A toy brand that sells online needs a hand-controlled coaxial toy helicopter: two rotors on one upright axis, turning opposite ways. It is for children from eight who want to fly indoors without learning a transmitter. The helicopter climbs when a palm or the floor comes near below it, and sinks when nothing is there. Steering is not wanted, but it must right itself after small disturbances and must not spin.

It is a cheap product, bought as a gift. It has to arrive ready to fly, survive the parcel and a child's first crashes, and charge without being opened, because a return costs more than the sale earns. It lives in ordinary rooms, dry in winter and damp in summer. Children will pick it up by whatever sticks out.

| Need | Target or limit |
|---|---|
| Yearly volume | 200,000 |
| Mass, ready to fly | 30 g at most |
| Length and height | 240 and 130 mm at most |
| Circle swept by the rotors | 190 mm at most |
| Supply | 3.7 V rechargeable |
| Power in the hover | 2.8 W |
| Hover on one charge | 0.1 h (6 min) |
| Charging | 5 V lead with USB Micro-B plug, within 60 min |
| Hand sensed below | from 0.1 to 0.4 m |
| Held level by the tail's end | carries its whole weight |
| Sideways knock at its highest point | 3 N, nothing bent |
| Fall onto a wooden floor | 1.5 m, flies again |
| Rotor held fast | power off within 1.5 s, also at the start |
| Toy safety | EN 71-1, EN IEC 62115 |
| Cost | low |

## Design

## What 30 g asks of rotors and motor

I size at the mass limit: 30 g is 0.294 N. Induced power falls as the rotors grow, so I use most of the 190 mm allowed. The blade tips run at 83.8 mm radius, a circle of 168 mm and 0.0221 m².

- Ideal hover power, both rotors taken as one disc: 0.294^1.5 / √(2 × 1.2 × 0.0221) = 0.69 W.
- I assume that small rotors and gears return 45 percent of shaft power, so the motor must give 1.54 W.
- At about 27,500 rpm (2,880 rad/s) that is 0.53 mN m.

A stock 7 × 16.5 mm coreless motor is rated at 0.72 mN m. At 0.64 mN m/A and 1.1 ohm it draws 0.83 A and 2.3 W. That leaves 0.5 W of the 2.8 W for the switching, the leads and the electronics. Rotors of 120 mm would need 2.2 W at the shaft and, with the same copper loss, about 3 W.

Full power is estimated at 0.67 mN m and 30,400 rpm. Thrust goes with speed squared, so it lifts 30 × (30.4/27.5)² = 37 g.

## The choices that fix the layout

| Question | Chosen | Alternative | Why it loses |
|---|---|---|---|
| Drive | one motor, geared to both rotors | a motor for each rotor | a second such motor adds 2.7 g, 9 percent of the limit, for a yaw trim that blade pitch and a vane are to give |
| Reduction | 110 to 9 | direct drive | needs 0.53 × 12.2 = 6.5 mN m; on this small cell the motor stalls at 1.6 |
| Righting | a weighted bar on each rotor | gyro and two servos | at 1.5 g each the servos take a tenth of the mass |
| Blade root | free to swing | fixed | 1 N at a fixed tip puts 84 mN m into gears that run at 4 |

## One motor, two directions

The motor stands shaft down, 14.9 mm behind the mast. Its tall 9-tooth pinion drives the upper 110-tooth gear directly. Lower down it meets a 15-tooth idler, which drives the lower 110-tooth gear the other way. The idler's tooth count cancels, so both rotors turn at the same ratio, 1:12.2. Their torques will cancel only when the lower blades have their own pitch.

At module 0.25 the big gears are 27.8 mm across and fit a drum of 29.2 mm inside. They and the idler are acetal. Nylon growing 0.5 percent in damp air would add 0.07 mm to a 13.75 mm radius and close 2 × 0.07 × tan 20° = 0.05 mm between the flanks, which is the whole backlash. The pinion is small enough for nylon.

| Axis | Needed at full power | Given |
|---|---|---|
| Motor | 0.67 mN m | 0.72 rated, only 7 percent above an estimate, so heating is to be measured; 1.6 stalled |
| Idler | 0.67/2 × 15/9 = 0.56 mN m | half the motor's torque, on a 1 mm steel pin |
| Each rotor | 0.67/2 × 12.2 = 4.1 mN m, less losses | pressed knurls at gear and hub |

## A mast inside a mast

The lower rotor rides on a brass tube, 2.1 mm outside and 1.4 inside, in two nylon bushes 14.9 mm apart. The upper rotor rides on a 1.3 mm steel shaft inside it. Lift passes from the lower gear's hub through a brass washer to the upper gear's hub, then to the lower bush and the frame, with 0.1 mm between faces.

The knock decides the materials. 3 N at the top, 115 mm up, acts 47.2 mm above the tube's end: 142 N mm on a 1.3 mm shaft is 656 MPa. Annealed stainless would bend; 420 hardened and tempered low, which yields near 1,300, does not. In the tube, at the upper bush, 191 N mm over 0.73 mm³ gives 262 MPa, which hard-drawn brass, yielding near 440, stands.

## Bars that steer, blades that give way

Each grip rocks on trunnions and hangs by two links from a bar that teeters 11° each way. The link balls lie 40° off the bar, so the grip follows by arcsin(cos 40° × sin 11°) = 8.4°. When the mast tips, the bar keeps its plane and pitches the blades against the tilt.

Each blade root is 1.45 mm thick in a 1.6 mm gap. The grip screws seat on bosses and cannot pinch it. Spin pulls each blade straight with about 2 N, and a hit swings it back.

The rotors stand 32 mm apart. With the bars at their stops, the lower one clears a straight upper blade by about 5 mm.

## The tail is a handle

Held level by the fin, 30 g hangs 118 mm from the thinnest part of the boom, the flat before the fin: 35 N mm over 1.77 mm³ is 20 MPa. Polypropylene yields near 30, but the flat begins at a sharp corner, which must get a radius. Two braces run from low on the frame to the middle of the 3 mm boom and steady it up, down and sideways.

## Reading a hand, and stopping

A 3 mm infrared emitter and a 38 kHz receiver look down from a board in the nose. A black sleeve on the emitter ends 2.2 mm below the receiver's lens, so the receiver gets the echo and not the source. Ultrasonic transducers would be larger and would listen through rotor noise.

The switch, the charging socket and the sensors all sit under the board, reached from below. In flight the switch carries only the electronics' 30 mA; opened, it lets the motor's MOSFETs turn off. After a 1 s starting ramp, 0.1 s of blocked-rotor current cuts the motor.

Two leads join cell and board. Two more run through a clip above the gears to the motor. No lead runs to the rotors. The cell sits in the nose, where it balances motor and tail. At 5 mm thick it would hold 75 mAh and end the hover at 5.9 min at best, seconds short. At 6 mm it holds 90 mAh for 0.4 g more. The tray is full lengthwise and across, so the added millimetre goes downward, on low seats over the board. The charger gives 140 mA; at 120 mA this cell would take 45 min before the taper.

## Pieces and processes

At 200,000 a year moulds pay for every plastic piece, which asks for even walls, draft and few slides.

| Pieces | Material | Process and what it asks |
|---|---|---|
| Two frame halves, each with its skid | PP | moulded in two plates, everything drawn from the seam |
| Canopy | PP | moulded, 0.8 mm wall, a slide on each side |
| Boom, braces, blades | PP | moulded; bend in a crash |
| Fin | ABS | moulded, studs heat-staked |
| Grips, bars | ABS | moulded; stiff |
| Hubs, main gears, idler | acetal | moulded; low friction, steady size |
| Pinion, bushes, links | PA6 | moulded; tough, springy |
| Hollow shaft | brass C260 | sawn from tube, ends turned and knurled |
| Inner shaft | stainless 420 | cut and pointed in a header, rolled, hardened |
| Board | FR4 | etched, soldered |

Motor, 90 mAh cell, switch, socket, diodes, receiver, emitter sleeve, washer, foam pad, 7 pins and 12 screws are bought. So are the board's controller, charger and MOSFETs, which are not drawn.

## Assembly and service

The heads and the mast are built first. The upper hub is pressed on by its flat top, before its bar covers it. Idler, mast and motor then push sideways into gripping seats in the right frame half, which hold them while it lies open. Board, cell and tail follow, the left half closes, and five screws hold it. Braces come next. The canopy springs over two pegs and takes one screw.

To reach the cell, canopy, left brace and left half come off, and its leads are soldered. That stays open: from February 2027 EU Regulation 2023/1542 wants portable cells that the user can remove without heat, so the leads must get a plug, which the model lacks.

## Check against the brief

| Target | Verdict |
|---|---|
| 200,000 a year | not shown: every made piece suits volume tooling, but cavities and assembly time must be worked out |
| 30 g | met on estimate: 23.4 g budgeted, about 27 g when the pieces are added up; to be weighed |
| 240 × 130 mm | met: 209 (nose to fin) × 115; at most 228 × 118, with a blade pointing forward and the top bar tilted |
| 190 mm circle | met: 168 |
| 3.7 V | met: one 3.7 V cell |
| 2.8 W hover | to be tested; the motor takes 2.3 W at 30 g |
| 6 min | not shown: 90 mAh × 3.7 V / 2.8 W = 7.1 min, so 85 percent of the charge must be usable at 8 C; if a discharge test gives less, the cell must grow |
| Charging | Micro-B met; 90 mAh / 140 mA = 39 min plus the taper, to be tested; the cell's maker must allow this 1.6 C |
| Hand at 0.1 to 0.4 m | to be tested |
| Held by the tail | not shown: 20 MPa at the boom's weakest section leaves out notch and creep, so a boom with the radius must be load-tested; 37 N mm / 4.2 mm / 1.33 mm² = 7 MPa of shear in the fin's studs |
| 3 N knock | met in both shafts, with about 690 MPa in the inner one even at the raised end of a tilted bar; plastic seats to be tested |
| 1.5 m fall | to be tested |
| Rights itself | to be tested in flight, which also sets the bars' weight |
| Parcel; lifted by blade, bar or skid | not shown: packing must be designed, then drop and pull tests made |
| Blocked rotor | 1.1 s at the start, 0.1 s in flight, by design; to be tested |
| Toy safety | to be tested |
| Cost | not costed; moulds, bought parts and labour must be priced before release |

Weak spots that stay open:

- A fully folded upper blade clears the tilted lower bar by only about 0.8 mm. Spin opens that gap. If they touch in crash tests, the bar's teeter must shrink.
- With all play taken up, the gear meshes keep a contact ratio of only about 1.2. If teeth skip in endurance runs, the shafts' seats need less play.

Misses that I don't accept, and that must be put right before release; the model still lacks the plug, the radius, the lower blades' own pitch and the vane:

- The cell's leads are soldered and must get a plug.
- The boom's flat begins at a sharp corner and must get a radius.
- One motor leaves no yaw trim, so unequal blades will turn the body slowly, and the brief wants no spin. The lower blades, which work in the upper ones' wash, must get their own pitch, and a small vane under the rotors must trim each toy until it holds its heading. Test flights have to find the pitch at which both rotors take the same torque, and then how much that balance varies from toy to toy, which sizes the vane.

design.py (build123d, millimetres) builds the pieces and their assembly, and ends with product, the parts list, where each made piece names the folder of its shop programs. Part 1 of 2:

FILE: design.py
"""Hand-controlled coaxial toy helicopter. The mast stands on the z axis and the nose points to -x."""

from functools import cache
from math import acos, atan2, cos, degrees, hypot, pi, radians, sin, sqrt, tan

from build123d import *


draft = 1
shaft_fit, light_fit, crush = 0.05, 0.02, 0.1  # interference on a knurl, on a fine knurl, on the flats of a hole
play, close_play = 0.15, 0.08  # of a moulded fit; of one that keeps a mesh or steers the blades
pinch, lead_in = 0.04, 0.4  # of each jaw of a seat, which keeps its part while the frame is open; of the jaws' mouth
LOW = (Align.CENTER, Align.CENTER, Align.MIN)
HIGH = (Align.CENTER, Align.CENTER, Align.MAX)

# Canopy. Waterlines: height, x of the front, half width of the roof, half width at the beam
canopy_rows = [
    (16, -65.1, 3.6, 15.9), (19, -64.9, 3.6, 15.8), (22, -64.5, 3.6, 15.7), (25, -62.9, 3.6, 15.6), (28, -60.4, 3.8, 15.5),
    (31, -57.6, 4.0, 15.4), (34, -54.6, 4.3, 15.3), (37, -51.1, 4.6, 15.1), (40, -46.8, 4.9, 14.8), (43, -41.5, 5.2, 14.4),
    (46, -35.2, 5.4, 13.9), (49, -27.3, 5.3, 13.3), (52, -21.2, 4.9, 12.8), (55, -18.9, 4.6, 12.4), (58, -18.0, 4.4, 12.1)]
canopy_beam_x, canopy_end_x, canopy_roof_run = -6, 24, 1.2
canopy_flank = [(0.2, 0.43), (0.55, 0.84), (1, 1)]  # shares of length and width from the roof's edge to the beam
canopy_wall, window_step = 0.8, 0.4
canopy_rim = [(-67, 21.5), (-64, 21.5), (-61, 20.3), (-57, 19.4), (-52.5, 18.8), (-47, 18.7), (-40, 19), (-36, 18.1), (-30, 17),
              (-21.7, 17.6), (-21.3, 19.7), (-18.8, 22.9), (-18.1, 26), (-16.6, 27.9), (-7, 34), (2.6, 38.1), (10.7, 41.4), (18.6, 44), (19.3, 45.5)]
canopy_notch = [(-5.2, 48.4), (-6.2, 49.4), (-3.4, 54.3)]
canopy_top = [(18.5, 47.4), *canopy_notch, (-4.2, 55.2), (-19, 53.4), (-67, 53.4)]
window_sill = [(-61.5, 28.9), (-57.8, 26.2), (-46.5, 26.5), (-39.2, 31.6), (-30.9, 37), (-18, 42.2)]
window_brow = [(-18, 43.5), (-23.7, 43.8), (-28.7, 44.8), (-33, 46)]
cowl_tongue = [(-41.8, 3.1), (-35.1, 5.2), (-32.4, 6.9)]
cowl_flank = [(-29.4, 9.3), (-25.1, 11.2), (-17, 13.7)]
roof_slot = [(-33, 1.4), (-24.8, 2.1)]
peg_at, peg_d, peg_tip, peg_post_d, peg_shoulder = (0.9, 44.6), 1.8, 15.2, 2.6, 12.8
shoulder_rib, peg_pad_d, relief = [(-17.2, 41), (0.9, 44.2), (0.9, 45.5)], 4.6, 0.25
chine = [(-60.5, 16.5), (-60.5, 19), (-56, 21.6), (-37, 21.9), (-17, 22.4), (-17, 16.5)]  # the flank steps out here, and does not tuck under
skirt = [(-38.8, 16.3), (-35.6, 20.5), (-20, 19.1), (-20, 16.3)]
nose_screw_x, nose_boss_d, nose_tab_z = -55.5, 2.8, 22.4

# Frame halves. Bays: outline in x and z, half width
wall = 0.8
frame_bottom, deck_z, deck_y, side_y, side_top = 18, 49.7, 4.9, 6.4, 47.4
drum_r, drum_top, hoop_r = 15.4, 31.4, 16
tray_front, tray_rear, tray_bottom, tray_top, tray_y = -50.8, -17.7, 20.6, 33.3, 8.15  # its rear wall stops the cell
box_y, fore_y, aft_y = 9.6, 10.6, 8.6
frame_bays = [
    ([(-20, frame_bottom), (24.3, frame_bottom), (24.3, 24.5), (31.5, 38.6), (31.5, 44.6), (22.5, side_top), (-9.6, side_top), (-20, 33)], side_y),
    ([(-11.3, 45), (22.5, 45), (22.5, side_top), (15.5, deck_z), (-8, deck_z)], deck_y),
    ([(tray_front, tray_bottom), (tray_rear, tray_bottom), (tray_rear, tray_top), (-42, tray_top), (-46.2, 26.2), (tray_front, 22.8)], tray_y),
    ([(-20, frame_bottom), (-8, frame_bottom), (-8, 26.6), (-20, 26.6)], fore_y),
    ([(8, 25.3), (20, 25.3), (20, drum_top), (8, drum_top)], box_y),
    ([(8, frame_bottom), (23.4, frame_bottom), (23.4, 23.2), (8, 23.2)], aft_y)]
hoops = [(frame_bottom + 0.35, 1.3), (25.4, 0.9), (30.1, 0.9)]  # underside, height
drum_slot_x, drum_slot_size, drum_slot_zs = 5.2, (7.4, 2), (23.4, 28.3)
gusset_xs, gusset_y, gusset_top = (-4, -0.5, 3, 6.5), 12.5, 34.4
flanges = [(hoops[1], 24.4), (hoops[2], 27.2)]  # a hoop that runs on round the pinion's box, and the x where it ends
deck_rib_x, deck_rib_top = 7.1, 49.2
box_panel_at, box_panel_size = (16, 28.2), (6.6, 3)
bead_w, bead_h = 0.8, 0.7
beads = [[(0, 46.8), (22, 46.8)], [(20, 43.7), (30.8, 43.7), (30.8, 38.8), (23.6, 24.7)], [(23.5, 39.2), (30.8, 39.2)],
         [(10.5, 35), (19, 36.3), (29.8, 36.8)]]
side_slots = [((10.5, 45), 9, 1.8), ((18.5, 38.3), 9, 2), ((23.6, 33.5), 5, 3), ((16.6, 24.25), 5.6, 1.1), ((4.7, 33.6), 2.2, 2), ((1.2, 33.6), 2.2, 2)]
hidden_windows = [[(-40.5, 27), (-22, 27), (-22, 31.6), (-40.5, 31.6)], [(-16.2, 32.6), (-6, 32.6), (-6, 41.6), (-10.6, 41.6), (-16.2, 34)],
                  [(-4.5, 35.6), (8.5, 35.6), (8.5, 42.2), (-4.5, 42.2)]]
deck_vent_x, deck_vent_d = 9.5, 5
deck_slots = [((20.8, 0, 46.2), 6, 3), ((27.6, 0, 43.6), 5, 2.6)]  # place, length, width
# Openings in the rims, open to the seam: x0, x1, z0, z1, half width
rim_openings = [(-49.6, -29, 19.6, 22.1, 6.1), (-29.6, -24.6, 19.7, 22, 4.2), (-25.2, -21.6, 19.6, 22.1, 6.1),  # the middle one collars the socket
                (-46, -34, 29.2, 34, 5.2), (-28, -9.9, 32, 48.6, 3.9), (-28, -14, 31.9, 41, 5.4),
                (-11.5, -3, 17, 19.5, 8.6), (3, 11.5, 17, 19.5, 8.6), (-8, -3.1, 17.1, 19.7, 11.8), (3.1, 8, 17.1, 19.7, 11.8),
                (-10.8, -4, 30, 32, 5.3), (4, 9.8, 30, 32, 5.3), (-14.4, -11, 17.1, 19.4, 6.5),
                (19.6, 22.6, 17, 19.3, 5.4), (25.4, 32, 30.6, 37.4, 4.2), (23, 26, 21.8, 26.4, 4.2)]
frame_screws = [(27.3, 41.2), (17.7, 20.7), (-5.5, 44.6), (-17.2, 21.2)]  # the first passes through the boom's tang; the two in front
tray_screw, tray_lug_root = (-47.4, 27.3), (-46, 26)  # in a lug that shuts the front of the tray
screw_d, screw_pilot, screw_clear, frame_screw_l, boom_screw_l, short_screw_l = 1.2, 0.95, 1.4, 8, 10, 4
screw_seat_y, screw_well_d, screw_boss_d, pilot_depth = 5.2, 2.7, 3, 5.4
dowels, dowel_d, dowel_l = [(24.6, 28.4)], 1.2, 1.5

# Skids and legs
skid_y, skid_z, skid_d, sleeve_d, sleeve_l = 21, 1.3, 2.3, 2.6, 6.4
skid_line = [(27.2, skid_z), (-29, skid_z), (-38.6, 6)]
leg_xs, leg_rake, leg_w_top, leg_w_foot, leg_t = (-17, 16.4), 4.2, 4.4, 3.7, 1.4
leg_knee = (13.6, 17.9)
leg_gusset_pitch, leg_gusset_t, leg_gusset_top, leg_gusset_y = 3.2, 0.8, 20.6, 12.2

# Tail
boom_d, boom_rise, boom_l, boom_start = 3, 1, 101.2, 2.9  # along the boom from the rear screw
boom_seam_x, boom_seam = 84.5, (0.3, 0.12)  # width, depth
tang_t, tang_d = 2, 4
tang_peg_x, tang_peg_d, tang_nose_d = -4.4, 1.25, 2.6  # the right half's peg, pressed into the tang
stabilizer = [(52.6, 0), (58, 14), (69.3, 16.3), (64, 0)]
stabilizer_window = [(56.4, 3), (59.9, 12), (65.8, 13.2), (62.5, 3)]
stabilizer_t, stabilizer_top = 1.1, 1.55
brace_d, brace_eye_at, brace_eye_d, brace_peg_d, brace_y, brace_t = 1.6, (21.3, 20.9), 4.3, 2.7, 10.6, 1.6
brace_post_d, brace_ring_d, brace_ring_l = 3.5, 2.9, 0.7
brace_lug, lug_w, lug_r = (55.4, -1.3), 5.4, 1.55
fin_outline = [(119, 42.4), (125.2, 52.1), (135.9, 52.7), (132.7, 44), (144.3, 16.5), (136.8, 15.7)]
fin_window = [(126.8, 38), (131.3, 38.4), (137.6, 23.2), (136.6, 23.2)]
fin_t, fin_y, fin_bevel = 1, 0.7, 0.3
fin_flat, paddle_y, paddle_t, fin_collar_d = 91.2, 0.3, 1.85, 2.2
fin_stud_xs, fin_stud_d, fin_head_d, fin_head_h = (95.2, 99.4), 1.3, 2.4, 0.6

# Gear train, 110 to 9 on both rotors: a nylon pinion, and acetal wheels that keep their size in damp air, with a trace of grease.
# With all play taken up each mesh keeps a contact ratio of 1.2 or more
module, pressure_angle, dedendum, backlash = 0.25, 20, 1.35, 0.05
pinion_teeth, idler_teeth, gear_teeth = 9, 15, 110
pinion_form, idler_form, gear_form = (0.4, 0.93), (0.2, 1.1), (-0.4, 0.95)  # shift and addendum, in modules
motor_x = module * (gear_teeth + pinion_teeth) / 2
idler_r, idler_gap = 15.57, 3.13  # from the mast, from the motor
idler_angle = degrees(acos((motor_x**2 + idler_r**2 - idler_gap**2) / (2 * motor_x * idler_r)))
idler_x, idler_y = idler_r * cos(radians(idler_angle)), idler_r * sin(radians(idler_angle))
gear_face, gear_rim_r, gear_hub_d, spokes, spoke_w, spoke_t = 1.3, 12.5, 4, 5, 1.3, 0.9
lower_gear_z, lower_gear_hub, journal_d, journal_l = 22.6, (20, 25.8), 2.4, 1.8
lower_gear_hub_d, lower_spoke_w = 3.4, 1
upper_gear_z, upper_gear_hub, tube_z = 28, (26.3, 29.6), 26.9
idler_z, idler_teeth_span, idler_l, idler_neck_d, idler_play = 22.2, (0.4, 4.7), 8, 2.6, 0.05
pin_d, idler_pin_z, idler_pin_l, tongue_widths = 1, 19.3, 12, (1.8, 0.6)
spacer_z, spacer_size = 25.9, (1.5, 3.8, 0.3)
motor_d, motor_l, motor_float, motor_shaft_d, motor_shaft_l = 7, 16.5, 0.3, 0.8, 6.5  # a stock 716, with its end cap
pinion_z, pinion_l = drum_top - motor_shaft_l, 4.8  # pressed on until the shaft's end meets the anvil
cradle_zs, cradle_w, cradle_reach = (32.6, 42.6), 8.8, 1.6  # the right half's jaws reach so far past the seam
crush_rib_r, crush_rib_h = 0.45, 0.08  # in the left half: they press the can into its seats in the right one
bush_d, bush_l, flange_d, flange_t = 3.8, 3.4, 5.2, 0.8
bush_rim_zs, bush_fork_w, bush_fork_reach = (drum_top - wall, deck_z - wall), 5.6, 1.2
bush_zs = [z - flange_t - 0.1 for z in bush_rim_zs]

# Mast and rotor heads
shaft_d, shaft_z, shaft_l, shaft_point = 1.3, 21.3, 82.5, 0.2
tube_d, tube_bore, tube_l, tube_point, tube_knurl_l = 2.1, 1.4, 40.9, 0.1, 2.5
lower_z, upper_z, link_l = 64.3, 96.3, 10
bar_lead, teeter = 50, 11  # at both bars' stops the lower bar clears the upper bar, and the upper blades at any fold
hub_d, upper_hub_d = 3.8, 3.4
lower_hub_span, upper_hub_span, upper_barrel = (-4.5, 14.4), (-9.8, 11.9), (-3.2, 2.6)
hub_boss_d, hub_boss_r = 2.4, 2.85
trunnion_d, trunnion_r = 1.5, 4
cross_pin_d, cross_pin_l, cross_pin_z, cross_mouth = 0.6, 2, 6.2, (1.3, 0.4)
shaft_groove_d, shaft_groove_w = 1.05, 0.6  # a ring groove, which takes the cross pins' tips at any turn of the shaft
bar_pin_d, bar_pin_l, bar_pin_r = 0.8, 3, 1.5
ring_r, ring_bore_r, ring_h, ring_boss_d, ring_boss_r = 4.3, 3.2, 2.4, 3.4, 4.8
ring_mouth, ring_land_w = (1.7, 0.5), 1.6  # round each pin's end; the lands that meet the hub at the end of the teeter
bar_r, weight_d, weight_h, weight_dome, weight_core = 44.3, 9.2, 4, 0.8, (7.2, 3.6)
rod_web, rod_tip_w, rod_rib, rod_flare = 0.9, 1.5, (0.9, 1.7), [(2.6, 3), (6.5, 1.45)]
loop_outer, loop_inner, loop_t = [(4.3, 0.8), (4.15, 4.4), (1.1, 8.7)], [(3.1, 0), (2.95, 4.1), (0.3, 7.5)], 1.6
ball_d, ball_r, ball_neck_d, stud_d = 1.8, 7.2, 1.1, 1.6
link_eye_d, link_t, link_w, link_lip_w = 3.5, 1.05, 1.3, 1  # the lips
fold_r, jaw_r, jaw_t, jaw_gap, grip_block = 12.6, 3.3, 1.2, 1.6, (11.6, 8.8)
grip_window, grip_land, grip_waist_d = (6.2, 5.7), (1.8, 4.7), 9.6
post_d, post_ring_d, post_ring_h = 2, 3.8, 0.4
grip_screw_x, grip_screw_l, grip_boss_d, grip_screw_sink = 7.5, 3.5, 2.8, 0.3
grip_pockets = [((4.5, 2.5), (1.6, 2), 1.1), ((9.4, 1.9), (1.2, 1.2), 0.3), ((6.9, 2.6), (1.4, 1.1), 0.3)]  # place, size, depth

# Blades. The root swings free between the jaws, whose screws seat on their bosses.
# Sections: distance from the pivot, leading edge, trailing edge, height, pitch of the chord, camber, thickness
root_r, root_t = 3.2, jaw_gap - play
blade_rows = [(-4, 4.5, -4.5, 0, 0, 0, root_t), (4.3, 4.5, -4.5, 0, 0, 0, root_t),
              (8, 5.3, -13.3, 0.4, 20, 0.11, 0.7), (73, 2.6, -6, 0.6, 16, 0.1, 0.7)]
blade_plan = [(0, root_r), (2.6, root_r), (6.3, 5.35), (69.8, 2.7), (71.8, -6.1), (11.4, -12.9), (7.4, -5), (2.6, -root_r), (0, -root_r)]
blade_corners = {3: 1.2, 4: 3, 5: 1.8}  # corner of the plan: radius
fold_limit, fold_stop = 96, (0.9, 5.2)  # each way from straight; the rib that ends it

heads = {"lower": (1, lower_z, -28, (-41.5, -50)), "upper": (-1, upper_z, -24, (37.5, 34.5))}

# Electrics, all under the canopy
board_size, board_x, board_z = (29, 14.4, 0.8), -35.3, 21.6
lamp_x, emitter_at, receiver_x, switch_x, socket_x, wire_x = -12.2, (-7.5, 2.5), -2.2, 2.6, 8.2, 12.8  # on the board
wire_ys, wire_d, lead_d = (-4.5, -1.5, 1.5, 4.5), 0.6, 0.5
lead_pitch, switch_pitch = 2.54, 2.5
socket_size, socket_tabs, socket_pitch = (2.9, 8, 5), 7.15, 0.65
receiver_lead_y, lamp_drop, emitter_drop = 4.6, 2.3, 0.2
led_d, led_l, led_flange = 3, 5.2, (3.8, 1)
hood_l, hood_wall = emitter_drop + led_l + 1.6, 0.4  # the emitter's sleeve, from the board to past the tip
switch_size, switch_travel = (3.7, 8.5, 3.5), 2
cell_size, cell_x, cell_z, foam_t = (20, 14, 6), -30.9, 25.45, 1.5
cell_end = (2, 13, 4)  # its protection board, under tape
rail_z = board_z + board_size[2] + 0.1

# Ribs inside the frame: x0, x1, z0, z1, distance from the seam
frame_ribs = [
    (-12, 20.5, drum_top - wall, drum_top, 0),  # shelf for the lower bush and the motor
    (motor_x + 1, motor_x + 1 + wall, drum_top + motor_l + motor_float, 49, 0),  # motor stop
    (idler_x - 1.5, 18.6, 18.4, idler_z - play, 0),  # foot of the idler's pin, in one with the screw's boss
    (idler_x - 1.7, 18.8, 18.4, idler_z + 0.2, side_y - wall),  # joins that foot to the roof over it
    (-2.2, 2.2, 18.4, lower_gear_hub[0] - 0.1, 0),  # foot bearing
    (-3.8, 3.2, bush_zs[1] - 0.9, bush_zs[1] - 0.1, 0),  # under the upper bush
    (-50.4, -20.2, rail_z, rail_z + wall, 6.2),  # rail over the board
    (board_x + socket_x - 0.5, board_x + socket_x + 0.5, rail_z + 0.02, 25, 4.4),  # bracket that backs the board over the socket
    (-20.6, -19.7, 21, rail_z + wall + 0.2, 5.4), (-42.2, -41.4, 25.6, 32.8, 5.4),  # end stops of board and cell
    (-39, -36.5, 24.6, 25.4, 3.5), (-28.5, -26, 24.6, 25.4, 3.5)]  # cell seats
cup_web = [(-19.6, 18.4), (-15.9, 18.4), (-15.9, 20.6), (-19.6, 20.6)]  # in the left half, joins the front screw's cup to floor and wall
lead_clip = [(-5.9, -4.6, 33.2, 34, 1.7), (-5.9, -4.6, 34.7, 35.5, 1.7)]  # in the right half, for the motor's leads


def both_sides(half):
    """A closed outline from its half on one side of the x axis."""
    return [*half, *[(x, -y) for x, y in reversed(half) if y]]


def polar(radius, angle):
    return radius * cos(radians(angle)), radius * sin(radians(angle))


def waterline(z, front, roof, beam):
    """The canopy's front at height z, from beam to beam."""
    run = canopy_beam_x - front - canopy_roof_run
    half = [(front + canopy_roof_run + along * run, roof + across * (beam - roof)) for along, across in [(0, 0), *canopy_flank]]
    points = [*[Vector(x, -y, z) for x, y in reversed(half)], Vector(front, 0, z), *[Vector(x, y, z) for x, y in half]]
    stations = [-8.7, -5.3, -2.7, -1, 0, 1, 2.7, 5.3, 8.7]
    return Edge.make_spline(points, [Vector(-run / 7.4, 0, 0), Vector(run / 7.4, 0, 0)], parameters=stations, scale=False)


@cache
def canopy_hull(inset):
    """The solid under the canopy's skin, or under a skin that lies inset below it."""
    lines = [waterline(*row) for row in canopy_rows]
    shares = [0.5 + (k / 8) * (0.2 + 0.3 * abs(k) / 8) for k in range(-8, 9)]
    spots = [[line.position_at(s) for s in shares] for line in lines]
    sections = []
    for k, line in enumerate(lines):
        points = []
        for i, share in enumerate(shares):
            inward = line.tangent_at(share).cross(Vector(0, 0, 1))
            rise = spots[min(k + 1, len(lines) - 1)][i] - spots[max(k - 1, 0)][i]
            points.append(spots[k][i] + inward * inset * hypot(1, rise.dot(inward) / rise.Z))
        step = (points[1] - points[0]).length
        bow = Edge.make_spline(points, [Vector(-step, 0, 0), Vector(step, 0, 0)], parameters=list(range(len(points))), scale=False)
        aft = Vector(canopy_end_x - canopy_beam_x + abs(inset), 0, 0)
        corners = [points[-1], points[-1] + aft, points[0] + aft, points[0]]
        sections.append(Wire([bow, *[Edge.make_line(a, b) for a, b in zip(corners, corners[1:])]]))
    return Solid.make_loft(sections)


def window_layer(depth, side_view, top_view):
    """What lies over the window's floor at that depth under the skin, with as wide a margin round the window."""
    with BuildPart() as layer:
        with BuildSketch(Plane.XZ):
            Polygon(*side_view, (side_view[-1][0], 51), (side_view[0][0], 51), align=None)
            if depth:
                offset(amount=depth, kind=Kind.INTERSECTION)
        extrude(amount=20, both=True)
        with BuildSketch():
            Polygon(*both_sides([*top_view, (-12, top_view[-1][1])]), align=None)
            if depth:
                offset(amount=-1.5 * depth, kind=Kind.INTERSECTION)
        extrude(amount=60, mode=Mode.SUBTRACT)
        add(canopy_hull(depth + window_step), mode=Mode.SUBTRACT)
    return layer.part


@cache
def canopy_skin():
    """The canopy as a solid, with the shoulder ribs, chines and skirts, the window's step, the roof slot and the peg holes."""
    with BuildPart() as skin:
        with BuildSketch(Plane.XZ):
            for outline in (shoulder_rib, chine):
                Polygon(*outline, align=None)
            with Locations(peg_at):
                Circle(peg_pad_d / 2)
        extrude(amount=20, both=True)
        add(canopy_hull(-relief), mode=Mode.INTERSECT)
        add(canopy_hull(0))
        with BuildPart():
            with BuildSketch(Plane.XZ):
                Polygon(*skirt, align=None)
            extrude(amount=20, both=True)
            add(canopy_hull(-2 * relief), mode=Mode.INTERSECT)
        add(window_layer(0, window_sill + window_brow, cowl_tongue), mode=Mode.SUBTRACT)
        with BuildSketch(Plane.XY.offset(42)):
            Polygon(*both_sides(roof_slot), align=None)
        extrude(amount=12, mode=Mode.SUBTRACT)
        with BuildSketch(Plane.XZ):
            Polygon(*canopy_rim, *canopy_top, align=None)
            with Locations(peg_at):
                Circle(peg_d / 2 + 0.1, mode=Mode.SUBTRACT)
        extrude(amount=20, both=True, mode=Mode.INTERSECT)
    return skin.part


@cache
def canopy_room():
    """The hollow of the canopy, round the boss for the nose screw."""
    with BuildPart() as room:
        add(canopy_hull(canopy_wall))
        add(window_layer(canopy_wall, window_sill, cowl_tongue + cowl_flank), mode=Mode.SUBTRACT)
        with Locations((nose_screw_x, 0, nose_tab_z)):
            Cone(nose_boss_d / 2, nose_boss_d / 2 + 0.2, 14, align=LOW, mode=Mode.SUBTRACT)
            Cylinder(screw_pilot / 2, 6, align=LOW)
    return room.part


def make_canopy():
    with BuildPart() as canopy:
        add(canopy_skin())
        add(canopy_room(), mode=Mode.SUBTRACT)
    return canopy.part


def frame_body(share):
    """The bays and the gear drum of the left half as one solid, inset by that share of the wall."""
    inset = share * wall
    with BuildPart() as body:
        Cylinder(drum_r - inset, deck_z, align=LOW)
        with BuildSketch(Plane.XZ):
            with Locations((0, (frame_bottom + drum_top) / 2)):
                Rectangle(3 * drum_r, drum_top - frame_bottom - 2 * inset)
        extrude(amount=hoop_r, taper=draft, mode=Mode.INTERSECT)
        for outline, half_width in frame_bays:
            with BuildSketch(Plane.XZ):
                Polygon(*outline, align=None)
                if inset:
                    offset(amount=-inset, kind=Kind.INTERSECTION)
            extrude(amount=half_width - inset, taper=draft)
    return body.part


def boom_place():
    x, z = frame_screws[0]
    return Pos(x, 0, z) * Rot(0, -boom_rise, 0)


def frame_openings():
    """What is open through the rims of the left half, toward the seam."""
    with BuildPart() as openings:
        for x0, x1, z0, z1, half_width in rim_openings:
            with BuildSketch(Plane.XZ):
                Polygon((x0, z0), (x1, z0), (x1, z1), (x0, z1), align=None)
            extrude(amount=half_width, taper=2 * draft)
        with BuildSketch(Plane.XY.offset(deck_z - 1.2)):
            Circle(bush_d / 2)
            with Locations((deck_vent_x, 0)):
                Circle(deck_vent_d / 2)
        extrude(amount=2)
        for at, length, width in deck_slots:
            with BuildSketch(Plane(at)):
                SlotOverall(length, width)
            extrude(amount=3.5)
        with Locations((0, 0, frame_bottom - 1)):
            Cylinder((journal_d + close_play) / 2, 4, align=LOW)
        with Locations(boom_place() * Pos(boom_start - 0.3, 0, 0) * Rot(0, 90, 0)):
            Cylinder(boom_d / 2 + 0.02, 3, align=LOW)
        with Locations((nose_screw_x, 0, nose_tab_z + 0.5)):
            Cylinder(screw_clear / 2, 2, align=HIGH)
    return openings.part


def leg_line():
    """The middle of a leg's thickness from the seam to the skid, in y and z."""
    return [(0, frame_bottom + 0.6), (-leg_knee[0], leg_knee[1]), (-skid_y, skid_z + 0.6)]


def leg_outline(x):
    """A leg from the side."""
    top, foot = frame_bottom + 1.4, x - leg_rake
    return [(x - leg_w_top / 2, top), (x - leg_w_top / 2, leg_knee[1] - 1), (foot - leg_w_foot / 2, skid_z - 0.3),
            (foot + leg_w_foot / 2, skid_z - 0.3), (x + leg_w_top / 2, leg_knee[1] - 1), (x + leg_w_top / 2, top)]


def leg_sides():
    """Both legs' outlines, drawn out from the seam with their draft."""
    with BuildPart() as sides:
        with BuildSketch(Plane.XZ):
            for x in leg_xs:
                Polygon(*leg_outline(x), align=None)
        extrude(amount=skid_y + 2, taper=draft)
    return sides.part


@cache
def skid():
    """The left skid with its two legs."""
    with BuildPart() as strip:
        with BuildSketch(Plane.YZ):
            with BuildLine():
                FilletPolyline(*leg_line(), radius=2.6)
            trace(line_width=leg_t)
        extrude(amount=30, both=True)
    with BuildPart() as runner:
        add(leg_sides())
        add(strip.part, mode=Mode.INTERSECT)
        with BuildLine(Plane.XZ.offset(skid_y)) as path:
            FilletPolyline(*skid_line, radius=6)
        with BuildSketch(Plane(path.line @ 0, z_dir=path.line % 0)):
            Circle(skid_d / 2)
        rod = sweep(path=path.line, mode=Mode.PRIVATE)
        ends = rod.faces().filter_by(GeomType.PLANE)
        add(rod.solid().fillet(0.9, ends.edges()))
        with Locations(*[(x - leg_rake + 0.6, -skid_y, skid_z) for x in leg_xs]):
            Cylinder(sleeve_d / 2, sleeve_l, rotation=(0, 90, 0))
    return runner.part


@cache
def frame_shell():
    """What both halves have in common, drawn as the left one."""
    with BuildPart() as room:
        add(frame_body(1))
        for x0, x1, z0, z1, start in frame_ribs:
            with BuildSketch(Plane.XZ.offset(start)):
                Polygon((x0, z0), (x1, z0), (x1, z1), (x0, z1), align=None)
            extrude(amount=hoop_r - start, taper=-draft, mode=Mode.SUBTRACT)
        for places, boss_d in ((frame_screws, screw_boss_d), (dowels, dowel_d + 2 * wall + 0.1)):
            with Locations(*[Plane.XZ * Pos(*at) for at in places]):
                Cone(boss_d / 2, boss_d / 2 + 0.15, fore_y, align=LOW, mode=Mode.SUBTRACT)
        with Locations(Plane.XZ * Pos(*frame_screws[0])):  # room for the boom's tang
            Cylinder(tang_d / 2, tang_t / 2, align=LOW)
        with Locations(*[(0, 0, z + flange_t - 0.1) for z in bush_zs]):
            Cylinder(bush_d / 2, 1.4, align=LOW)
        with Locations((0, 0, bush_zs[1] - 1.5)):
            Cylinder(tube_d / 2 + 0.3, 1.6, align=LOW)
        with Locations((motor_x, 0, drum_top)):  # room for the motor
            Cylinder(motor_d / 2, motor_l + motor_float, align=LOW)
            Cylinder(2, 1.2, align=HIGH)
    with BuildPart() as shell:
        add(frame_body(0))
        with BuildPart():  # hoops round the drum
            for z, height in hoops:
                with Locations((0, 0, z)):
                    Cylinder(hoop_r, height, align=LOW)
            split(bisect_by=Plane.XZ.offset(side_y - wall / 2))
        for (z, height), end in flanges:
            with BuildSketch(Plane.XY.offset(z)):
                proud = box_y + hoop_r - drum_r
                Polygon((10, 0.4 - side_y), (10, -proud), (20.4, -proud), (end, -side_y - bead_h), (end, 0.4 - side_y), align=None)
            extrude(amount=height, dir=(0, 0, 1))
        with BuildSketch(Plane.YZ.offset(deck_rib_x)):
            Polygon((0.2 - deck_y, side_top - 0.4), (0.2 - deck_y, deck_rib_top), (-side_y, side_top), (-side_y, side_top - 0.4), align=None)
        extrude(amount=wall / 2, both=True)
        for x, root in zip(leg_xs, (fore_y, aft_y)):
            with BuildSketch(*[Plane.YZ.offset(x + side * leg_gusset_pitch / 2) for side in (1, -1)]):
                Polygon((0.3 - root, frame_bottom + 0.3), (0.3 - root, leg_gusset_top), (-leg_gusset_y, frame_bottom + 0.6),
                        (-leg_gusset_y, frame_bottom + 0.3), align=None)
            extrude(amount=leg_gusset_t / 2, both=True)
        with BuildSketch(Plane.XZ):  # lug for the tray's screw
            with Locations(tray_screw):
                Circle(screw_boss_d / 2)
            SlotCenterPoint([(a + b) / 2 for a, b in zip(tray_screw, tray_lug_root)], tray_lug_root, screw_boss_d - 0.6)
        extrude(amount=screw_seat_y, taper=draft)
        with BuildSketch(Plane.XZ.offset(side_y - 0.1)):
            for line in beads:
                for a, b in zip(line, line[1:]):
                    SlotCenterPoint(((a[0] + b[0]) / 2, (a[1] + b[1]) / 2), b, bead_w)
        extrude(amount=bead_h + 0.1)
        with BuildSketch(Plane.XZ.offset(box_y - 0.1)):
            with Locations(box_panel_at):
                SlotOverall(*box_panel_size)
                SlotOverall(*[size - 2 * bead_w for size in box_panel_size], mode=Mode.SUBTRACT)
        extrude(amount=0.4)
        for x in gusset_xs:
            with BuildSketch(Plane.XY.offset(drum_top - 0.4)):
                Polygon(*[(x + u, -y) for u, y in ((-0.5, side_y - 0.1), (0.5, side_y - 0.1), (0.4, gusset_y), (-0.4, gusset_y))], align=None)
            with BuildSketch(Plane.XY.offset(gusset_top)):
                Polygon(*[(x + u, -y) for u, y in ((-0.5, side_y - 0.1), (0.5, side_y - 0.1), (0.48, side_y + 1.1), (-0.48, side_y + 1.1))], align=None)
            loft(ruled=True)
        root = side_y - wall / 2
        with BuildPart():  # peg for the canopy
            with Locations(Plane.XZ.offset(root) * Pos(*peg_at)):
                Cone(peg_post_d / 2 + 0.1, peg_post_d / 2, peg_shoulder - root, align=LOW)
                Cylinder(peg_d / 2, peg_tip - root, align=LOW)
            fillet(faces().sort_by(Axis.Y)[0].edges(), 0.5)
        with BuildPart():  # peg for the brace, with a ring that keeps its eye on
            with Locations(Plane.XZ.offset(root) * Pos(*brace_eye_at)):
                Cone(brace_post_d / 2 + 0.1, brace_post_d / 2, brace_y - root, align=LOW)
                Cylinder(brace_peg_d / 2, brace_y + brace_t - root, align=LOW)
            with Locations(Plane.XZ.offset(brace_y + brace_t) * Pos(*brace_eye_at)):
                Cone(brace_peg_d / 2, brace_ring_d / 2, 0.2, align=LOW)
                with Locations((0, 0, 0.2)):
                    Cone(brace_ring_d / 2, brace_peg_d / 2 - 0.3, brace_ring_l - 0.2, align=LOW)
        with BuildSketch(Plane.XY.offset(nose_tab_z)):  # tab for the nose screw
            Polygon((tray_front + 0.3, 0), (nose_screw_x - 2.2, 0), (nose_screw_x - 2, -2), (tray_front + 0.3, -2.8), align=None)
        extrude(amount=-1)
        add(skid())
        add(room.part, mode=Mode.SUBTRACT)
        add(frame_openings(), mode=Mode.SUBTRACT)
        with BuildSketch(Plane.XZ.offset(side_y - wall)):
            for at, length, height in side_slots:
                with Locations(at):
                    RectangleRounded(length, height, 0.45 * height)
            for outline in hidden_windows[1:]:
                Polygon(*outline, align=None)
        extrude(amount=wall + bead_h, mode=Mode.SUBTRACT)
        with BuildSketch(Plane.XZ.offset(tray_y - wall)):
            Polygon(*hidden_windows[0], align=None)
        extrude(amount=wall, mode=Mode.SUBTRACT)
        with BuildSketch(Plane.XZ.offset(fore_y + 0.1)):
            with Locations(*[(x, z) for x in (-drum_slot_x, drum_slot_x) for z in drum_slot_zs]):
                SlotOverall(*drum_slot_size)
        extrude(amount=hoop_r - fore_y, mode=Mode.SUBTRACT)
    return shell.part


def screw_wells():
    """Where the screws' heads sink into the left half."""
    with BuildPart() as wells:
        with Locations(*[Plane.XZ.offset(screw_seat_y) * Pos(*at) for at in frame_screws]):
            Cone(screw_well_d / 2, screw_well_d / 2 + 0.12, leg_gusset_y - screw_seat_y + 0.2, align=LOW)
    return wells.part


def gripping_seat(at, d, reach, mouth):
    """From above, a seat in the right half for a round part: its jaws pinch the part, reach so far toward -y, and open to the mouth's width."""
    half = d / 2 - pinch
    with BuildSketch(mode=Mode.PRIVATE) as seat:
        with Locations(at):
            jaw = [(half, pinch), (half, -min(reach - lead_in, d / 2)), (mouth / 2, -reach), (mouth / 2, -reach - 0.1)]
            Polygon(*jaw, *[(-x, y) for x, y in reversed(jaw)], align=None)
            with Locations((0, pinch)):
                Circle(half)
    return seat.sketch


def cradle_ribs(start):
    """The motor's two ribs in the left half, from that distance off the seam to the wall."""
    with BuildPart() as ribs:
        with BuildSketch(Plane.XZ.offset(start)):
            with Locations(*[(motor_x, z + wall / 2) for z in cradle_zs]):
                Rectangle(cradle_w, wall)
        extrude(amount=side_y - wall / 2 - start, taper=-draft / 2)
    return ribs.part


def bush_forks(room):
    """The right half's forks for the bushes, which reach past the seam; with room, their notches in the left half."""
    with BuildPart() as forks:
        with Locations(*[(0, 0, z + wall / 2) for z in bush_rim_zs]):
            Box(bush_fork_w + 2 * room, bush_fork_reach + room, wall + 2 * room, align=(Align.CENTER, Align.MAX, Align.CENTER))
    return forks.part


def make_left_frame():
    with BuildPart() as half:
        add(frame_shell())
        with BuildPart():  # cups round the screws' heads
            with Locations(*[Plane.XZ.offset(screw_seat_y - 1) * Pos(*at) for at in frame_screws]):
                Cone(screw_well_d / 2 + wall, screw_well_d / 2 + wall + 0.12, fore_y - screw_seat_y + 1, align=LOW)
            with BuildSketch(Plane.XZ.offset(screw_seat_y - 1)):
                Polygon(*cup_web, align=None)
            extrude(amount=fore_y - screw_seat_y + 1, taper=-draft)
            add(frame_body(0.5), mode=Mode.INTERSECT)
        add(screw_wells(), mode=Mode.SUBTRACT)
        with Locations(*[Plane.XZ * Pos(*at) for at in (*frame_screws, tray_screw)]):
            Cone(screw_clear / 2, screw_clear / 2 - 0.05, screw_seat_y, align=LOW, mode=Mode.SUBTRACT)
        with Locations(*[Plane.XZ * Pos(*at) * Rot(180, 0, 0) for at in dowels]):
            Cone(dowel_d / 2, dowel_d / 2 - 0.1, dowel_l, align=LOW)
        with BuildPart():  # the motor's cradle, with its crush ribs
            add(cradle_ribs(cradle_reach + 0.2))
            with BuildSketch(Plane.XY.offset(drum_top)):
                with Locations((motor_x, 0)):
                    Circle(motor_d / 2 + 0.05)
                with Locations((motor_x, crush_rib_h - crush_rib_r - motor_d / 2)):
                    Circle(crush_rib_r, mode=Mode.SUBTRACT)
            extrude(amount=motor_l, mode=Mode.SUBTRACT)
        add(bush_forks(0.1), mode=Mode.SUBTRACT)
        with BuildSketch(Plane.XY.offset(idler_pin_z + 0.1)):  # the tongue that backs the idler's pin
            (root, tip), end = tongue_widths, idler_y - pin_d / 2
            with Locations((idler_x, 0)):
                Polygon((-root / 2, -0.1), (root / 2, -0.1), (tip / 2, end), (-tip / 2, end), align=None)
        extrude(amount=idler_z - idler_pin_z - 0.3)
    return half.part


def make_right_frame():
    """It takes the gear train and the boom, and grips them until the left half is on."""
    with BuildPart() as half:
        add(frame_shell())
        for x0, x1, z0, z1, start in lead_clip:
            with BuildSketch(Plane.XZ.offset(start)):
                Polygon((x0, z0), (x1, z0), (x1, z1), (x0, z1), align=None)
            extrude(amount=side_y - wall / 2 - start, taper=-draft / 2)
        add(cradle_ribs(-cradle_reach))
        with Locations(Plane.XZ.offset(screw_seat_y) * Pos(*tray_screw)):
            Cone(screw_boss_d / 2 - 0.15, screw_boss_d / 2 - 0.2, side_y - screw_seat_y, align=LOW)
        with Locations(*[Plane.XZ * Pos(*at) for at in (*frame_screws, tray_screw)]):
            Cone(screw_pilot / 2 + 0.03, screw_pilot / 2 - 0.03, pilot_depth, align=LOW, mode=Mode.SUBTRACT)
        with Locations(*[Plane.XZ * Pos(*at) for at in dowels]):
            Cone((dowel_d + play) / 2, dowel_d / 2 + 0.02, 3 * dowel_l, align=LOW, mode=Mode.SUBTRACT)
        with BuildPart():  # peg for the boom's tang
            with Locations(boom_place() * Pos(tang_peg_x, -tang_t / 2, 0) * Rot(90, 0, 0)):
                Cone(tang_nose_d / 2 - 0.3, tang_nose_d / 2 - 0.2, side_y - wall / 2 - tang_t / 2, align=LOW)
                Cylinder(tang_peg_d / 2, tang_t, align=HIGH)
            chamfer(faces().sort_by(Axis.Y)[-1].edges(), 0.3)
        mirror(about=Plane.XZ, mode=Mode.REPLACE)
        seat = gripping_seat((motor_x, 0), motor_d, cradle_reach, motor_d + lead_in)
        extrude(Pos(0, 0, cradle_zs[0] - 0.5) * seat, amount=cradle_zs[1] - cradle_zs[0] + wall + 1, dir=(0, 0, 1), mode=Mode.SUBTRACT)
        with BuildPart():
            add(bush_forks(0))
            extrude(gripping_seat((0, 0), bush_d, bush_fork_reach, bush_d + lead_in), amount=2 * deck_z, dir=(0, 0, 1), mode=Mode.SUBTRACT)
        seat = gripping_seat((idler_x, idler_y), pin_d, idler_y, tongue_widths[0] + play)
        extrude(Pos(0, 0, idler_pin_z) * seat, amount=idler_pin_l + 0.3, dir=(0, 0, 1), mode=Mode.SUBTRACT)
    return half.part


boom_holes = [((tang_peg_x, 0), tang_peg_d - shaft_fit), (brace_lug, screw_pilot), *[((x, 0), fin_stud_d + play) for x in fin_stud_xs]]


def make_boom():
    """Boom and horizontal stabilizer, along x from the screw through its tang."""
    with BuildPart() as boom:
        with BuildSketch(Plane.YZ.offset(boom_start)):
            Circle(boom_d / 2)
        extrude(amount=boom_l - boom_start)
        with BuildSketch(Plane.YZ.offset(boom_seam_x)):
            Circle(boom_d)
            Circle(boom_d / 2 - boom_seam[1], mode=Mode.SUBTRACT)
        extrude(amount=boom_seam[0], mode=Mode.SUBTRACT)
        with BuildSketch(Plane.XZ.offset(paddle_y)):  # paddle for the fin
            with Locations((boom_l + 0.1, 0)):
                RectangleRounded(boom_l - fin_flat - 1, boom_d + 0.3, 1, align=(Align.MAX, Align.CENTER))
        extrude(amount=-paddle_t)
        with Locations((fin_flat, -paddle_y, 0)):
            Box(boom_l, boom_d, 2 * boom_d, align=(Align.MIN, Align.MAX, Align.CENTER), mode=Mode.SUBTRACT)
        with BuildSketch(Plane.XZ):
            Circle(tang_d / 2 - 0.1)
            Rectangle(boom_start + 0.1, 2, align=(Align.MIN, Align.CENTER))
            SlotCenterPoint((tang_peg_x / 2, 0), (tang_peg_x, 0), tang_nose_d)
            Circle(screw_clear / 2, mode=Mode.SUBTRACT)
        extrude(amount=tang_t / 2, both=True)
        with BuildSketch(Plane.XY.offset(stabilizer_top)) as plate:
            Polygon(*both_sides(stabilizer), align=None)
            fillet(plate.vertices().group_by(Axis.X)[1], 3)
            fillet(plate.vertices().group_by(Axis.X)[-1], 0.6)
            for side in (1, -1):
                Polygon(*[(x, side * y) for x, y in stabilizer_window], align=None, mode=Mode.SUBTRACT)
        extrude(amount=-stabilizer_t)
        with BuildSketch(Plane.XZ):  # lug for the braces
            with Locations(brace_lug):
                Circle(lug_r)
                Rectangle(2 * lug_r, stabilizer_top - 0.5 - brace_lug[1], align=(Align.CENTER, Align.MIN))
        extrude(amount=lug_w / 2, both=True)
        with BuildSketch(Plane.XZ):
            for at, d in boom_holes:
                with Locations(at):
                    Circle(d / 2)
        extrude(amount=lug_w, both=True, mode=Mode.SUBTRACT)
    return boom.part


lug_at = (boom_place() * Pos(brace_lug[0], 0, brace_lug[1])).position
brace_l = hypot(lug_at.X - brace_eye_at[0], lug_at.Z - brace_eye_at[1])
brace_slope = degrees(atan2(lug_at.Z - brace_eye_at[1], lug_at.X - brace_eye_at[0]))
brace_line = [(1.6, brace_t / 2), (brace_l - 0.9, lug_w / 2 - brace_y + brace_t / 2)]


def make_brace():
    """From the eye at the origin along x; z points outboard."""
    (x0, z0), (x1, z1) = brace_line
    with BuildPart() as brace:
        with BuildSketch(Plane((x0, 0, z0), z_dir=(x1 - x0, 0, z1 - z0))):
            Circle(brace_d / 2 - 0.05)
        extrude(amount=hypot(x1 - x0, z1 - z0))
        Cylinder(brace_eye_d / 2, brace_t, align=LOW)
        with BuildSketch():  # six flats that crush on the frame's peg
            RegularPolygon(brace_peg_d / 2 - crush, 6, major_radius=False)
        extrude(amount=2 * brace_t, both=True, mode=Mode.SUBTRACT)
        with Locations((brace_l, 0, z1 - brace_t / 2)):
            Cylinder(lug_r, brace_t, align=LOW)
            Cylinder(screw_clear / 2, brace_t, align=LOW, mode=Mode.SUBTRACT)
    return brace.part


def moulded_fin(proud):
    """The fin with its two studs, which stand so far proud of the boom's paddle."""
    with BuildPart() as fin:
        with BuildSketch(Plane.XZ.offset(fin_y)) as plate:
            Polygon(*fin_outline, align=None)
            fillet(plate.vertices().sort_by(Axis.Y)[0], 2.5)
            fillet(plate.vertices().sort_by(Axis.Y)[-2:], 0.7)
            Polygon(*fin_window, align=None, mode=Mode.SUBTRACT)
        extrude(amount=fin_t)
        chamfer(fin.faces().sort_by(Axis.Y)[0].outer_wire().edges(), fin_bevel)
        with Locations(*fin_stud_places(-fin_y)):
            Cylinder(fin_collar_d / 2, fin_y - paddle_y, align=LOW)
            Cylinder(fin_stud_d / 2, fin_y - paddle_y + paddle_t + proud, align=LOW)
    return fin.part


def fin_stud_places(y):
    return [boom_place() * Pos(x, y, 0) * Rot(-90, 0, 0) for x in fin_stud_xs]


def make_fin():
    """With its studs heat-staked over the paddle."""
    with BuildPart() as fin:
        add(moulded_fin(0))
        with Locations(*fin_stud_places(paddle_t - paddle_y)):
            Cylinder(fin_head_d / 2, fin_head_h, align=LOW)
    return fin.part


def toothed(teeth, shift, addendum):
    """The outline of an involute spur gear with one tooth on the x axis. Under the base circle the flanks are radial."""
    pitch_r, alpha = module * teeth / 2, radians(pressure_angle)
    base_r, root, tip = pitch_r * cos(alpha), pitch_r + module * (shift - dedendum), pitch_r + module * (shift + addendum)

    def half_angle(r):
        roll = acos(base_r / max(r, base_r))
        thickness = module * (pi / 2 + 2 * shift * tan(alpha)) - backlash / 2
        return degrees(thickness / (2 * pitch_r) + tan(alpha) - alpha - tan(roll) + roll)

    def flank(middle, side):
        foot, *involute = [polar(r, middle + side * half_angle(r)) for r in (root, *radii)]
        if root >= base_r:
            return [Edge.make_three_point_arc(*involute)]
        return [Edge.make_line(foot, involute[0]), Edge.make_spline([Vector(*p) for p in involute])]

    radii = [root, (root + tip) / 2, tip] if root >= base_r else [base_r + (tip - base_r) * (k / 5) ** 2 for k in range(6)]
    edges = []
    for k in range(teeth):
        middle = 360 * k / teeth
        edges += [*flank(middle, -1), Edge.make_line(*[polar(tip, middle + side * half_angle(tip)) for side in (-1, 1)]), *flank(middle, 1),
                  Edge.make_line(polar(root, middle + half_angle(root)), polar(root, middle + 360 / teeth - half_angle(root)))]
    return Face(Wire(edges))


def main_gear(teeth_z, hub, bore, shaft_end, boss_d, arm_w):
    """A spoked main gear; its teeth stand on z = 0. Its shaft is pressed in from above, to the floor of the bore."""
    outline = toothed(gear_teeth, *gear_form)
    with BuildPart() as gear:
        extrude(outline, amount=gear_face, dir=(0, 0, 1))
        Cylinder(gear_rim_r, gear_face, align=LOW, mode=Mode.SUBTRACT)
        with BuildSketch(Plane.XY.offset(gear_face)):
            with PolarLocations(0, spokes):
                Rectangle(gear_rim_r + 0.3, arm_w, align=(Align.MIN, Align.CENTER))
        extrude(amount=-spoke_t)
        with Locations((0, 0, hub[0] - teeth_z)):
            Cylinder(boss_d / 2, hub[1] - hub[0], align=LOW)
        with Locations((0, 0, shaft_end - teeth_z)):
            Cylinder(bore / 2, hub[1] - shaft_end, align=LOW, mode=Mode.SUBTRACT)
        chamfer(gear.faces().sort_by(Axis.Z)[-1].inner_wires().edges(), 0.3)
    return gear.part


def make_upper_gear():
    """The hollow shaft stops on a ledge, through which the inner one passes."""
    with BuildPart() as gear:
        add(main_gear(upper_gear_z, upper_gear_hub, tube_d - shaft_fit, tube_z, gear_hub_d, spoke_w))
        Cylinder(shaft_d / 2 + 0.1, 10, mode=Mode.SUBTRACT)
    return gear.part


def make_lower_gear():
    """Its journal, under the blind bore, runs in the drum's floor."""
    with BuildPart() as gear:
        add(main_gear(lower_gear_z, lower_gear_hub, shaft_d - shaft_fit, shaft_z, lower_gear_hub_d, lower_spoke_w))
        with Locations((0, 0, lower_gear_hub[0] - lower_gear_z)):
            Cylinder(journal_d / 2, journal_l, align=HIGH)
        chamfer(gear.faces().sort_by(Axis.Z)[0].edges(), 0.3)
    return gear.part


def make_pinion():
    outline = toothed(pinion_teeth, *pinion_form)
    with BuildPart() as pinion:
        extrude(outline, amount=pinion_l, dir=(0, 0, 1))
        Cylinder((motor_shaft_d - light_fit) / 2, pinion_l, align=LOW, mode=Mode.SUBTRACT)
        chamfer(pinion.faces().sort_by(Axis.Z)[-1].inner_wires().edges(), 0.1)
    return pinion.part


def make_idler():
    outline, (low, high) = toothed(idler_teeth, *idler_form), idler_teeth_span
    with BuildPart() as idler:
        extrude(Pos(0, 0, low) * outline, amount=high - low, dir=(0, 0, 1))
        Cylinder(idler_neck_d / 2, low, align=LOW)
        with Locations((0, 0, high)):
            Cone(idler_neck_d / 2 + 0.04, idler_neck_d / 2, idler_l - high, align=LOW)
        Cylinder((pin_d + idler_play) / 2, idler_l, align=LOW, mode=Mode.SUBTRACT)
        chamfer(idler.faces().sort_by(Axis.Z)[0].inner_wires().edges(), 0.15)
    return idler.part


def make_bush():
    with BuildPart() as bush:
        Cylinder(flange_d / 2, flange_t, align=LOW)
        chamfer(bush.edges().filter_by(GeomType.CIRCLE), 0.15)
        Cylinder(bush_d / 2, bush_l, align=LOW)
        Cylinder((tube_d + close_play) / 2, bush_l, align=LOW, mode=Mode.SUBTRACT)
        chamfer(bush.faces().sort_by(Axis.Z)[0].inner_wires().edges(), 0.15)
    return bush.part


def make_inner_shaft():
    """Knurled at both ends, for the lower gear and the upper hub, and grooved for the cross pins."""
    with BuildPart() as shaft:
        Cylinder(shaft_d / 2, shaft_l, align=LOW)
        chamfer(shaft.edges().filter_by(GeomType.CIRCLE), shaft_point)
        with BuildSketch(Plane.XY.offset(upper_z + cross_pin_z - shaft_z)):
            Circle(shaft_d)
            Circle(shaft_groove_d / 2, mode=Mode.SUBTRACT)
        extrude(amount=shaft_groove_w / 2, both=True, mode=Mode.SUBTRACT)
    return shaft.part


def make_hollow_shaft():
    """Knurled at both ends, for the upper gear and the lower hub."""
    with BuildPart() as tube:
        Cylinder(tube_d / 2, tube_l, align=LOW)
        chamfer(tube.edges().filter_by(GeomType.CIRCLE), tube_point)
        Cylinder(tube_bore / 2, tube_l, align=LOW, mode=Mode.SUBTRACT)
    return tube.part


def hub(hand, profile, boss_zs):
    """A hub about z, with the bar's pivot along x and the grip's trunnions at z = 0."""
    with BuildPart() as body:
        with BuildSketch(Plane.XZ):
            Polygon(*profile, align=None)
        revolve(axis=Axis.Z)
        with BuildPart():
            Cylinder(trunnion_d / 2, 2 * trunnion_r + trunnion_d, rotation=Rot(0, 0, hand * (90 - bar_lead)) * Rot(0, 90, 0))
            fillet(edges().filter_by(GeomType.CIRCLE), trunnion_d / 2 - 0.05)
        with Locations(*[(0, 0, z) for z in boss_zs]):
            Cylinder(hub_boss_d / 2, 2 * hub_boss_r, rotation=(0, 90, 0))
        with Locations(*[Pos(side * bar_pin_r, 0, link_l) * Rot(0, side * 90, 0) for side in (1, -1)]):
            Box(bar_pin_d - crush, bar_pin_d - crush, bar_pin_l, align=LOW, mode=Mode.SUBTRACT)
    return body.part


def make_lower_hub():
    bottom, top = lower_hub_span
    seat, r = tube_z + tube_l - lower_z, hub_d / 2
    press, run = (tube_d - shaft_fit) / 2, shaft_d / 2 + 0.1
    with BuildPart() as lower:
        add(hub(1, [(0, bottom), (r, bottom), (r, top - 0.2), (r - 0.2, top), (0, top)], [link_l]))
        with BuildSketch(Plane.XZ):
            Polygon((0, bottom), (press + 0.2, bottom), (press, bottom + 0.3), (press, seat), (run + 0.1, seat), (run, top), (0, top), align=None)
        revolve(axis=Axis.Z, mode=Mode.SUBTRACT)
    return lower.part


def make_upper_hub():
    (bottom, top), (low, high) = upper_hub_span, upper_barrel
    r, barrel, seat, press = upper_hub_d / 2, hub_d / 2, shaft_z + shaft_l - upper_z, (shaft_d - shaft_fit) / 2
    with BuildPart() as upper:
        add(hub(-1, [(0, bottom), (r, bottom), (r, low - 1), (barrel, low), (barrel, high), (r, high + 1), (r, top - 0.2), (r - 0.2, top), (0, top)],
                [link_l, cross_pin_z]))
        with BuildSketch(Plane.XZ):
            Polygon((0, bottom), (press + 0.25, bottom), (press + 0.17, -0.3), (press, 0), (press, seat), (0, seat), align=None)
        revolve(axis=Axis.Z, mode=Mode.SUBTRACT)
        with Locations((0, 0, cross_pin_z)):
            Box(2 * hub_boss_r, cross_pin_d - crush, cross_pin_d - crush, mode=Mode.SUBTRACT)
        with Locations(*[Pos(side * hub_boss_r, 0, cross_pin_z) * Rot(0, side * 90, 0) for side in (1, -1)]):
            Cylinder(cross_mouth[0] / 2, cross_mouth[1], align=HIGH, mode=Mode.SUBTRACT)
    return upper.part


@cache
def ball_stud(start):
    """A ball stud along y, from start to the ball."""
    neck = ball_r - sqrt(ball_d**2 - ball_neck_d**2) / 2
    with BuildPart() as stud:
        with BuildSketch():
            with BuildLine():
                Polyline((0, ball_r + ball_d / 2), (0, start), (stud_d / 2, start), (stud_d / 2, neck - 0.8),
                         (ball_neck_d / 2, neck - 0.4), (ball_neck_d / 2, neck))
                ThreePointArc((ball_neck_d / 2, neck), (ball_d / 2, ball_r), (0, ball_r + ball_d / 2))
            make_face()
        revolve(axis=Axis.Y)
    return stud.part

def stabilizer_bar(hand, round_d):
    """A bar along x that teeters about y, until the lands in its ring meet a hub of that diameter."""
    stud = ball_stud(ring_bore_r + 0.4)
    land_x = (round_d / 2 + ring_h / 2 * sin(radians(teeter))) / cos(radians(teeter))
    with BuildPart() as weight:
        with BuildSketch(Plane.XZ):
            r, h, (core_d, core_h) = weight_d / 2, weight_h / 2, weight_core
            with BuildLine():
                Polyline((r - 0.15, h), (r, 0), (r - 0.1, -h), (r - 0.7, -h - 0.4), (core_d / 2, -h - 0.4),
                         (core_d / 2 - 0.15, core_h - h), (0, core_h - h), (0, h + weight_dome))
                TangentArc((0, h + weight_dome), (r - 0.15, h), tangent=(1, 0))
            make_face()
        revolve(axis=Axis.Z)
    with BuildPart() as bar:
        reach = bar_r - weight_d / 2 + 0.6
        with BuildSketch():
            arm = [*rod_flare, (reach, rod_tip_w / 2)]
            Polygon(*both_sides([*[(-x, y) for x, y in reversed(arm)], *arm]), align=None)
        extrude(amount=rod_web / 2, both=True)
        Box(2 * reach, *rod_rib)
        Cylinder(ring_r, ring_h)
        Cylinder(ring_boss_d / 2, 2 * ring_boss_r, rotation=(90, 0, 0))
        Cylinder(ring_bore_r, 2 * ring_boss_d, mode=Mode.SUBTRACT)
        with PolarLocations(land_x, 2):
            Box(ring_bore_r + 0.3 - land_x, ring_land_w, ring_h, align=(Align.MIN, Align.CENTER, Align.CENTER))
        Cylinder((bar_pin_d + close_play) / 2, 2 * ring_boss_r, rotation=(90, 0, 0), mode=Mode.SUBTRACT)
        with Locations(*[Pos(0, side * ring_boss_r, 0) * Rot(-side * 90, 0, 0) for side in (1, -1)]):
            Cylinder(ring_mouth[0] / 2, ring_mouth[1], align=HIGH, mode=Mode.SUBTRACT)
        with Locations((bar_r, 0), (-bar_r, 0)):
            add(weight.part)
        with PolarLocations(0, 2, start_angle=-hand * bar_lead):
            add(stud)
    return bar.part


def make_lower_bar():
    return stabilizer_bar(1, hub_d)


def loop_slab():
    """The loop's thickness, with its draft."""
    with BuildPart() as slab:
        with BuildSketch():
            Rectangle(loop_t, 3 * ring_r)
        extrude(amount=loop_outer[-1][1] + 1, taper=draft)
    return slab.part


def make_upper_bar():
    with BuildPart() as loop:
        with BuildSketch(Plane.YZ) as arch:
            Polygon(*loop_outer, *[(-y, z) for y, z in reversed(loop_outer)], align=None)
            fillet(arch.vertices().group_by(Axis.Y)[-1], 1.4)
            Polygon(*loop_inner, *[(-y, z) for y, z in reversed(loop_inner)], align=None, mode=Mode.SUBTRACT)
        extrude(amount=loop_t, both=True)
        add(loop_slab(), mode=Mode.INTERSECT)
    with BuildPart() as bar:
        add(stabilizer_bar(-1, upper_hub_d))
        add(loop.part)
    return bar.part


def make_link():
    """Each eye has two lips on one face and two, crosswise, on the other. It springs oval to pass over its ball."""
    socket_r = (ball_d + close_play) / 2
    with BuildPart() as link:
        with BuildSketch() as outline:
            with Locations((0, 0), (link_l, 0)):
                Circle(link_eye_d / 2)
            Rectangle(link_l, link_w, align=(Align.MIN, Align.CENTER))
            fillet([v for v in outline.vertices() if abs(abs(v.Y) - link_w / 2) < 0.01], 1.5)
        extrude(amount=link_t / 2, both=True)
        with Locations((0, 0), (link_l, 0)):
            Sphere(socket_r, mode=Mode.SUBTRACT)
        for side, turn in ((1, 90), (-1, 0)):
            with BuildSketch():
                with Locations((0, 0), (link_l, 0)):
                    Circle(socket_r + 0.02)
                    Rectangle(link_eye_d, link_lip_w, rotation=turn, mode=Mode.SUBTRACT)
            extrude(amount=side * link_t, mode=Mode.SUBTRACT)
    return link.part


def jaw_outline():
    with BuildSketch(mode=Mode.PRIVATE) as outline:
        x, y = grip_block[0] / 2, grip_block[1] / 2 - 0.15
        Polygon(*both_sides([(-fold_r, jaw_r), (-x, y), (x, y), (fold_r, jaw_r)]), align=None)
        with Locations((fold_r, 0), (-fold_r, 0)):
            Circle(jaw_r)
    return outline.sketch


def hub_window():
    """The opening for the hub, which lets its bosses pass."""
    with BuildSketch(mode=Mode.PRIVATE) as window:
        RectangleRounded(*grip_window, 0.3)
        with Locations((0, grip_window[1] / 2), (0, -grip_window[1] / 2)):
            Rectangle(grip_land[0], grip_window[1] - grip_land[1], mode=Mode.SUBTRACT)
    return window.sketch


def make_grip_top():
    """Along x about the trunnions. Block, bosses and stop ribs all stand on the lower jaw."""
    low, top = jaw_gap / 2, jaw_gap / 2 + jaw_t
    outline, window, stud = jaw_outline(), hub_window(), ball_stud(grip_block[1] / 2 - 0.5)
    past = radians(fold_limit - 90)
    stop_x = fold_r - (root_r + fold_stop[1] / 2 * sin(past)) / cos(past) - fold_stop[0] / 2
    with BuildPart() as grip:
        extrude(Pos(0, 0, low) * outline, amount=jaw_t)
        with Locations((0, 0, -low)):
            Box(*grip_block, jaw_gap + jaw_t, align=LOW)
            Cylinder(grip_waist_d / 2, jaw_gap + jaw_t, align=LOW)
        with Locations((0, 0, low)):
            with GridLocations(2 * stop_x, 0, 2, 1):
                Box(*fold_stop, jaw_gap, align=HIGH)
            with GridLocations(2 * grip_screw_x, 0, 2, 1):
                Cylinder(grip_boss_d / 2, jaw_gap, align=HIGH)
                Cylinder(screw_pilot / 2, 2 * jaw_gap, mode=Mode.SUBTRACT)
        with Locations((fold_r, 0, low), (-fold_r, 0, low)):
            Cylinder(post_ring_d / 2, jaw_t + post_ring_h, align=LOW)
            Cylinder(post_d / 2 + 0.1, jaw_t + post_ring_h, align=LOW, mode=Mode.SUBTRACT)
        extrude(window, amount=top, both=True, mode=Mode.SUBTRACT)
        for (x, y), size, depth in grip_pockets:
            with BuildSketch(Plane.XY.offset(top)):
                with GridLocations(2 * x, 2 * y, 2, 2):
                    Rectangle(*size)
            extrude(amount=-depth, mode=Mode.SUBTRACT)
        with BuildSketch(Plane.YZ):  # bearings for the trunnions
            Circle(jaw_gap / 2)
            Rectangle(jaw_gap, jaw_gap, align=(Align.CENTER, Align.MAX))
        extrude(amount=trunnion_r + trunnion_d / 2 + 0.1, both=True, mode=Mode.SUBTRACT)
        with PolarLocations(0, 2):
            add(stud)
    return grip.part


def make_grip_bottom():
    low = -jaw_gap / 2
    outline, window = jaw_outline(), hub_window()
    with BuildPart() as grip:
        extrude(Pos(0, 0, low) * outline, amount=-jaw_t)
        with Locations((0, 0, low)):
            Box(*grip_block, jaw_t, align=HIGH)
            Cylinder(grip_waist_d / 2, jaw_t, align=HIGH)
            with GridLocations(2 * fold_r, 0, 2, 1):
                Cylinder(post_d / 2, jaw_gap + 0.9, align=LOW)
            chamfer(grip.edges().group_by(Axis.Z)[-1], 0.3)
            with GridLocations(2 * grip_screw_x, 0, 2, 1):
                Cylinder(screw_clear / 2, jaw_t, align=HIGH, mode=Mode.SUBTRACT)
        with Locations(*[(side * grip_screw_x, 0, low - jaw_t) for side in (1, -1)]):
            Cylinder(screw_well_d / 2, grip_screw_sink, align=LOW, mode=Mode.SUBTRACT)
        extrude(window, amount=jaw_gap + jaw_t, both=True, mode=Mode.SUBTRACT)
    return grip.part


def blade_curve(x, lead, trail, height, pitch, camber, lift):
    """A parabola across the blade at x, running 1 past each edge: the camber line over the pitched chord, lifted square to itself."""
    slope, bow, points = tan(radians(pitch)), 4 * camber / (lead - trail), []
    for a, b in ((lead + 1, lead + 1), (lead + 1, trail - 1), (trail - 1, trail - 1)):
        y, rise = (a + b) / 2, lift * hypot(1, slope + bow * (lead + trail - a - b))
        points.append((x, y, height + rise + slope * y + bow * ((lead + trail) * y - a * b - lead * trail)))
    return Edge.make_bezier(*points)


def blade_sheet(under_parting=0):
    """The cambered sheet that a blade is cut from, or all that lies under its middle, to that depth."""
    sections = []
    for *row, thickness in blade_rows:
        under, over = (blade_curve(*row, lift) for lift in ((-under_parting, 0) if under_parting else (-thickness / 2, thickness / 2)))
        sections.append(Wire([under, Edge.make_line(under @ 1, over @ 1), over, Edge.make_line(over @ 0, under @ 0)]))
    return Solid.make_loft(sections, ruled=True)


def make_lower_blade():
    """Along x from its pivot; the leading edge is on +y."""
    with BuildPart() as blade:
        with BuildSketch() as plan:
            Polygon(*blade_plan, align=None)
            for corner, radius in blade_corners.items():
                fillet(plan.vertices().sort_by_distance((*blade_plan[corner], 0))[0], radius)
            Circle(root_r)
            Circle(post_d / 2 + 0.1, mode=Mode.SUBTRACT)
        extrude(amount=10, both=True)
        add(blade_sheet(), mode=Mode.INTERSECT)
    return blade.part
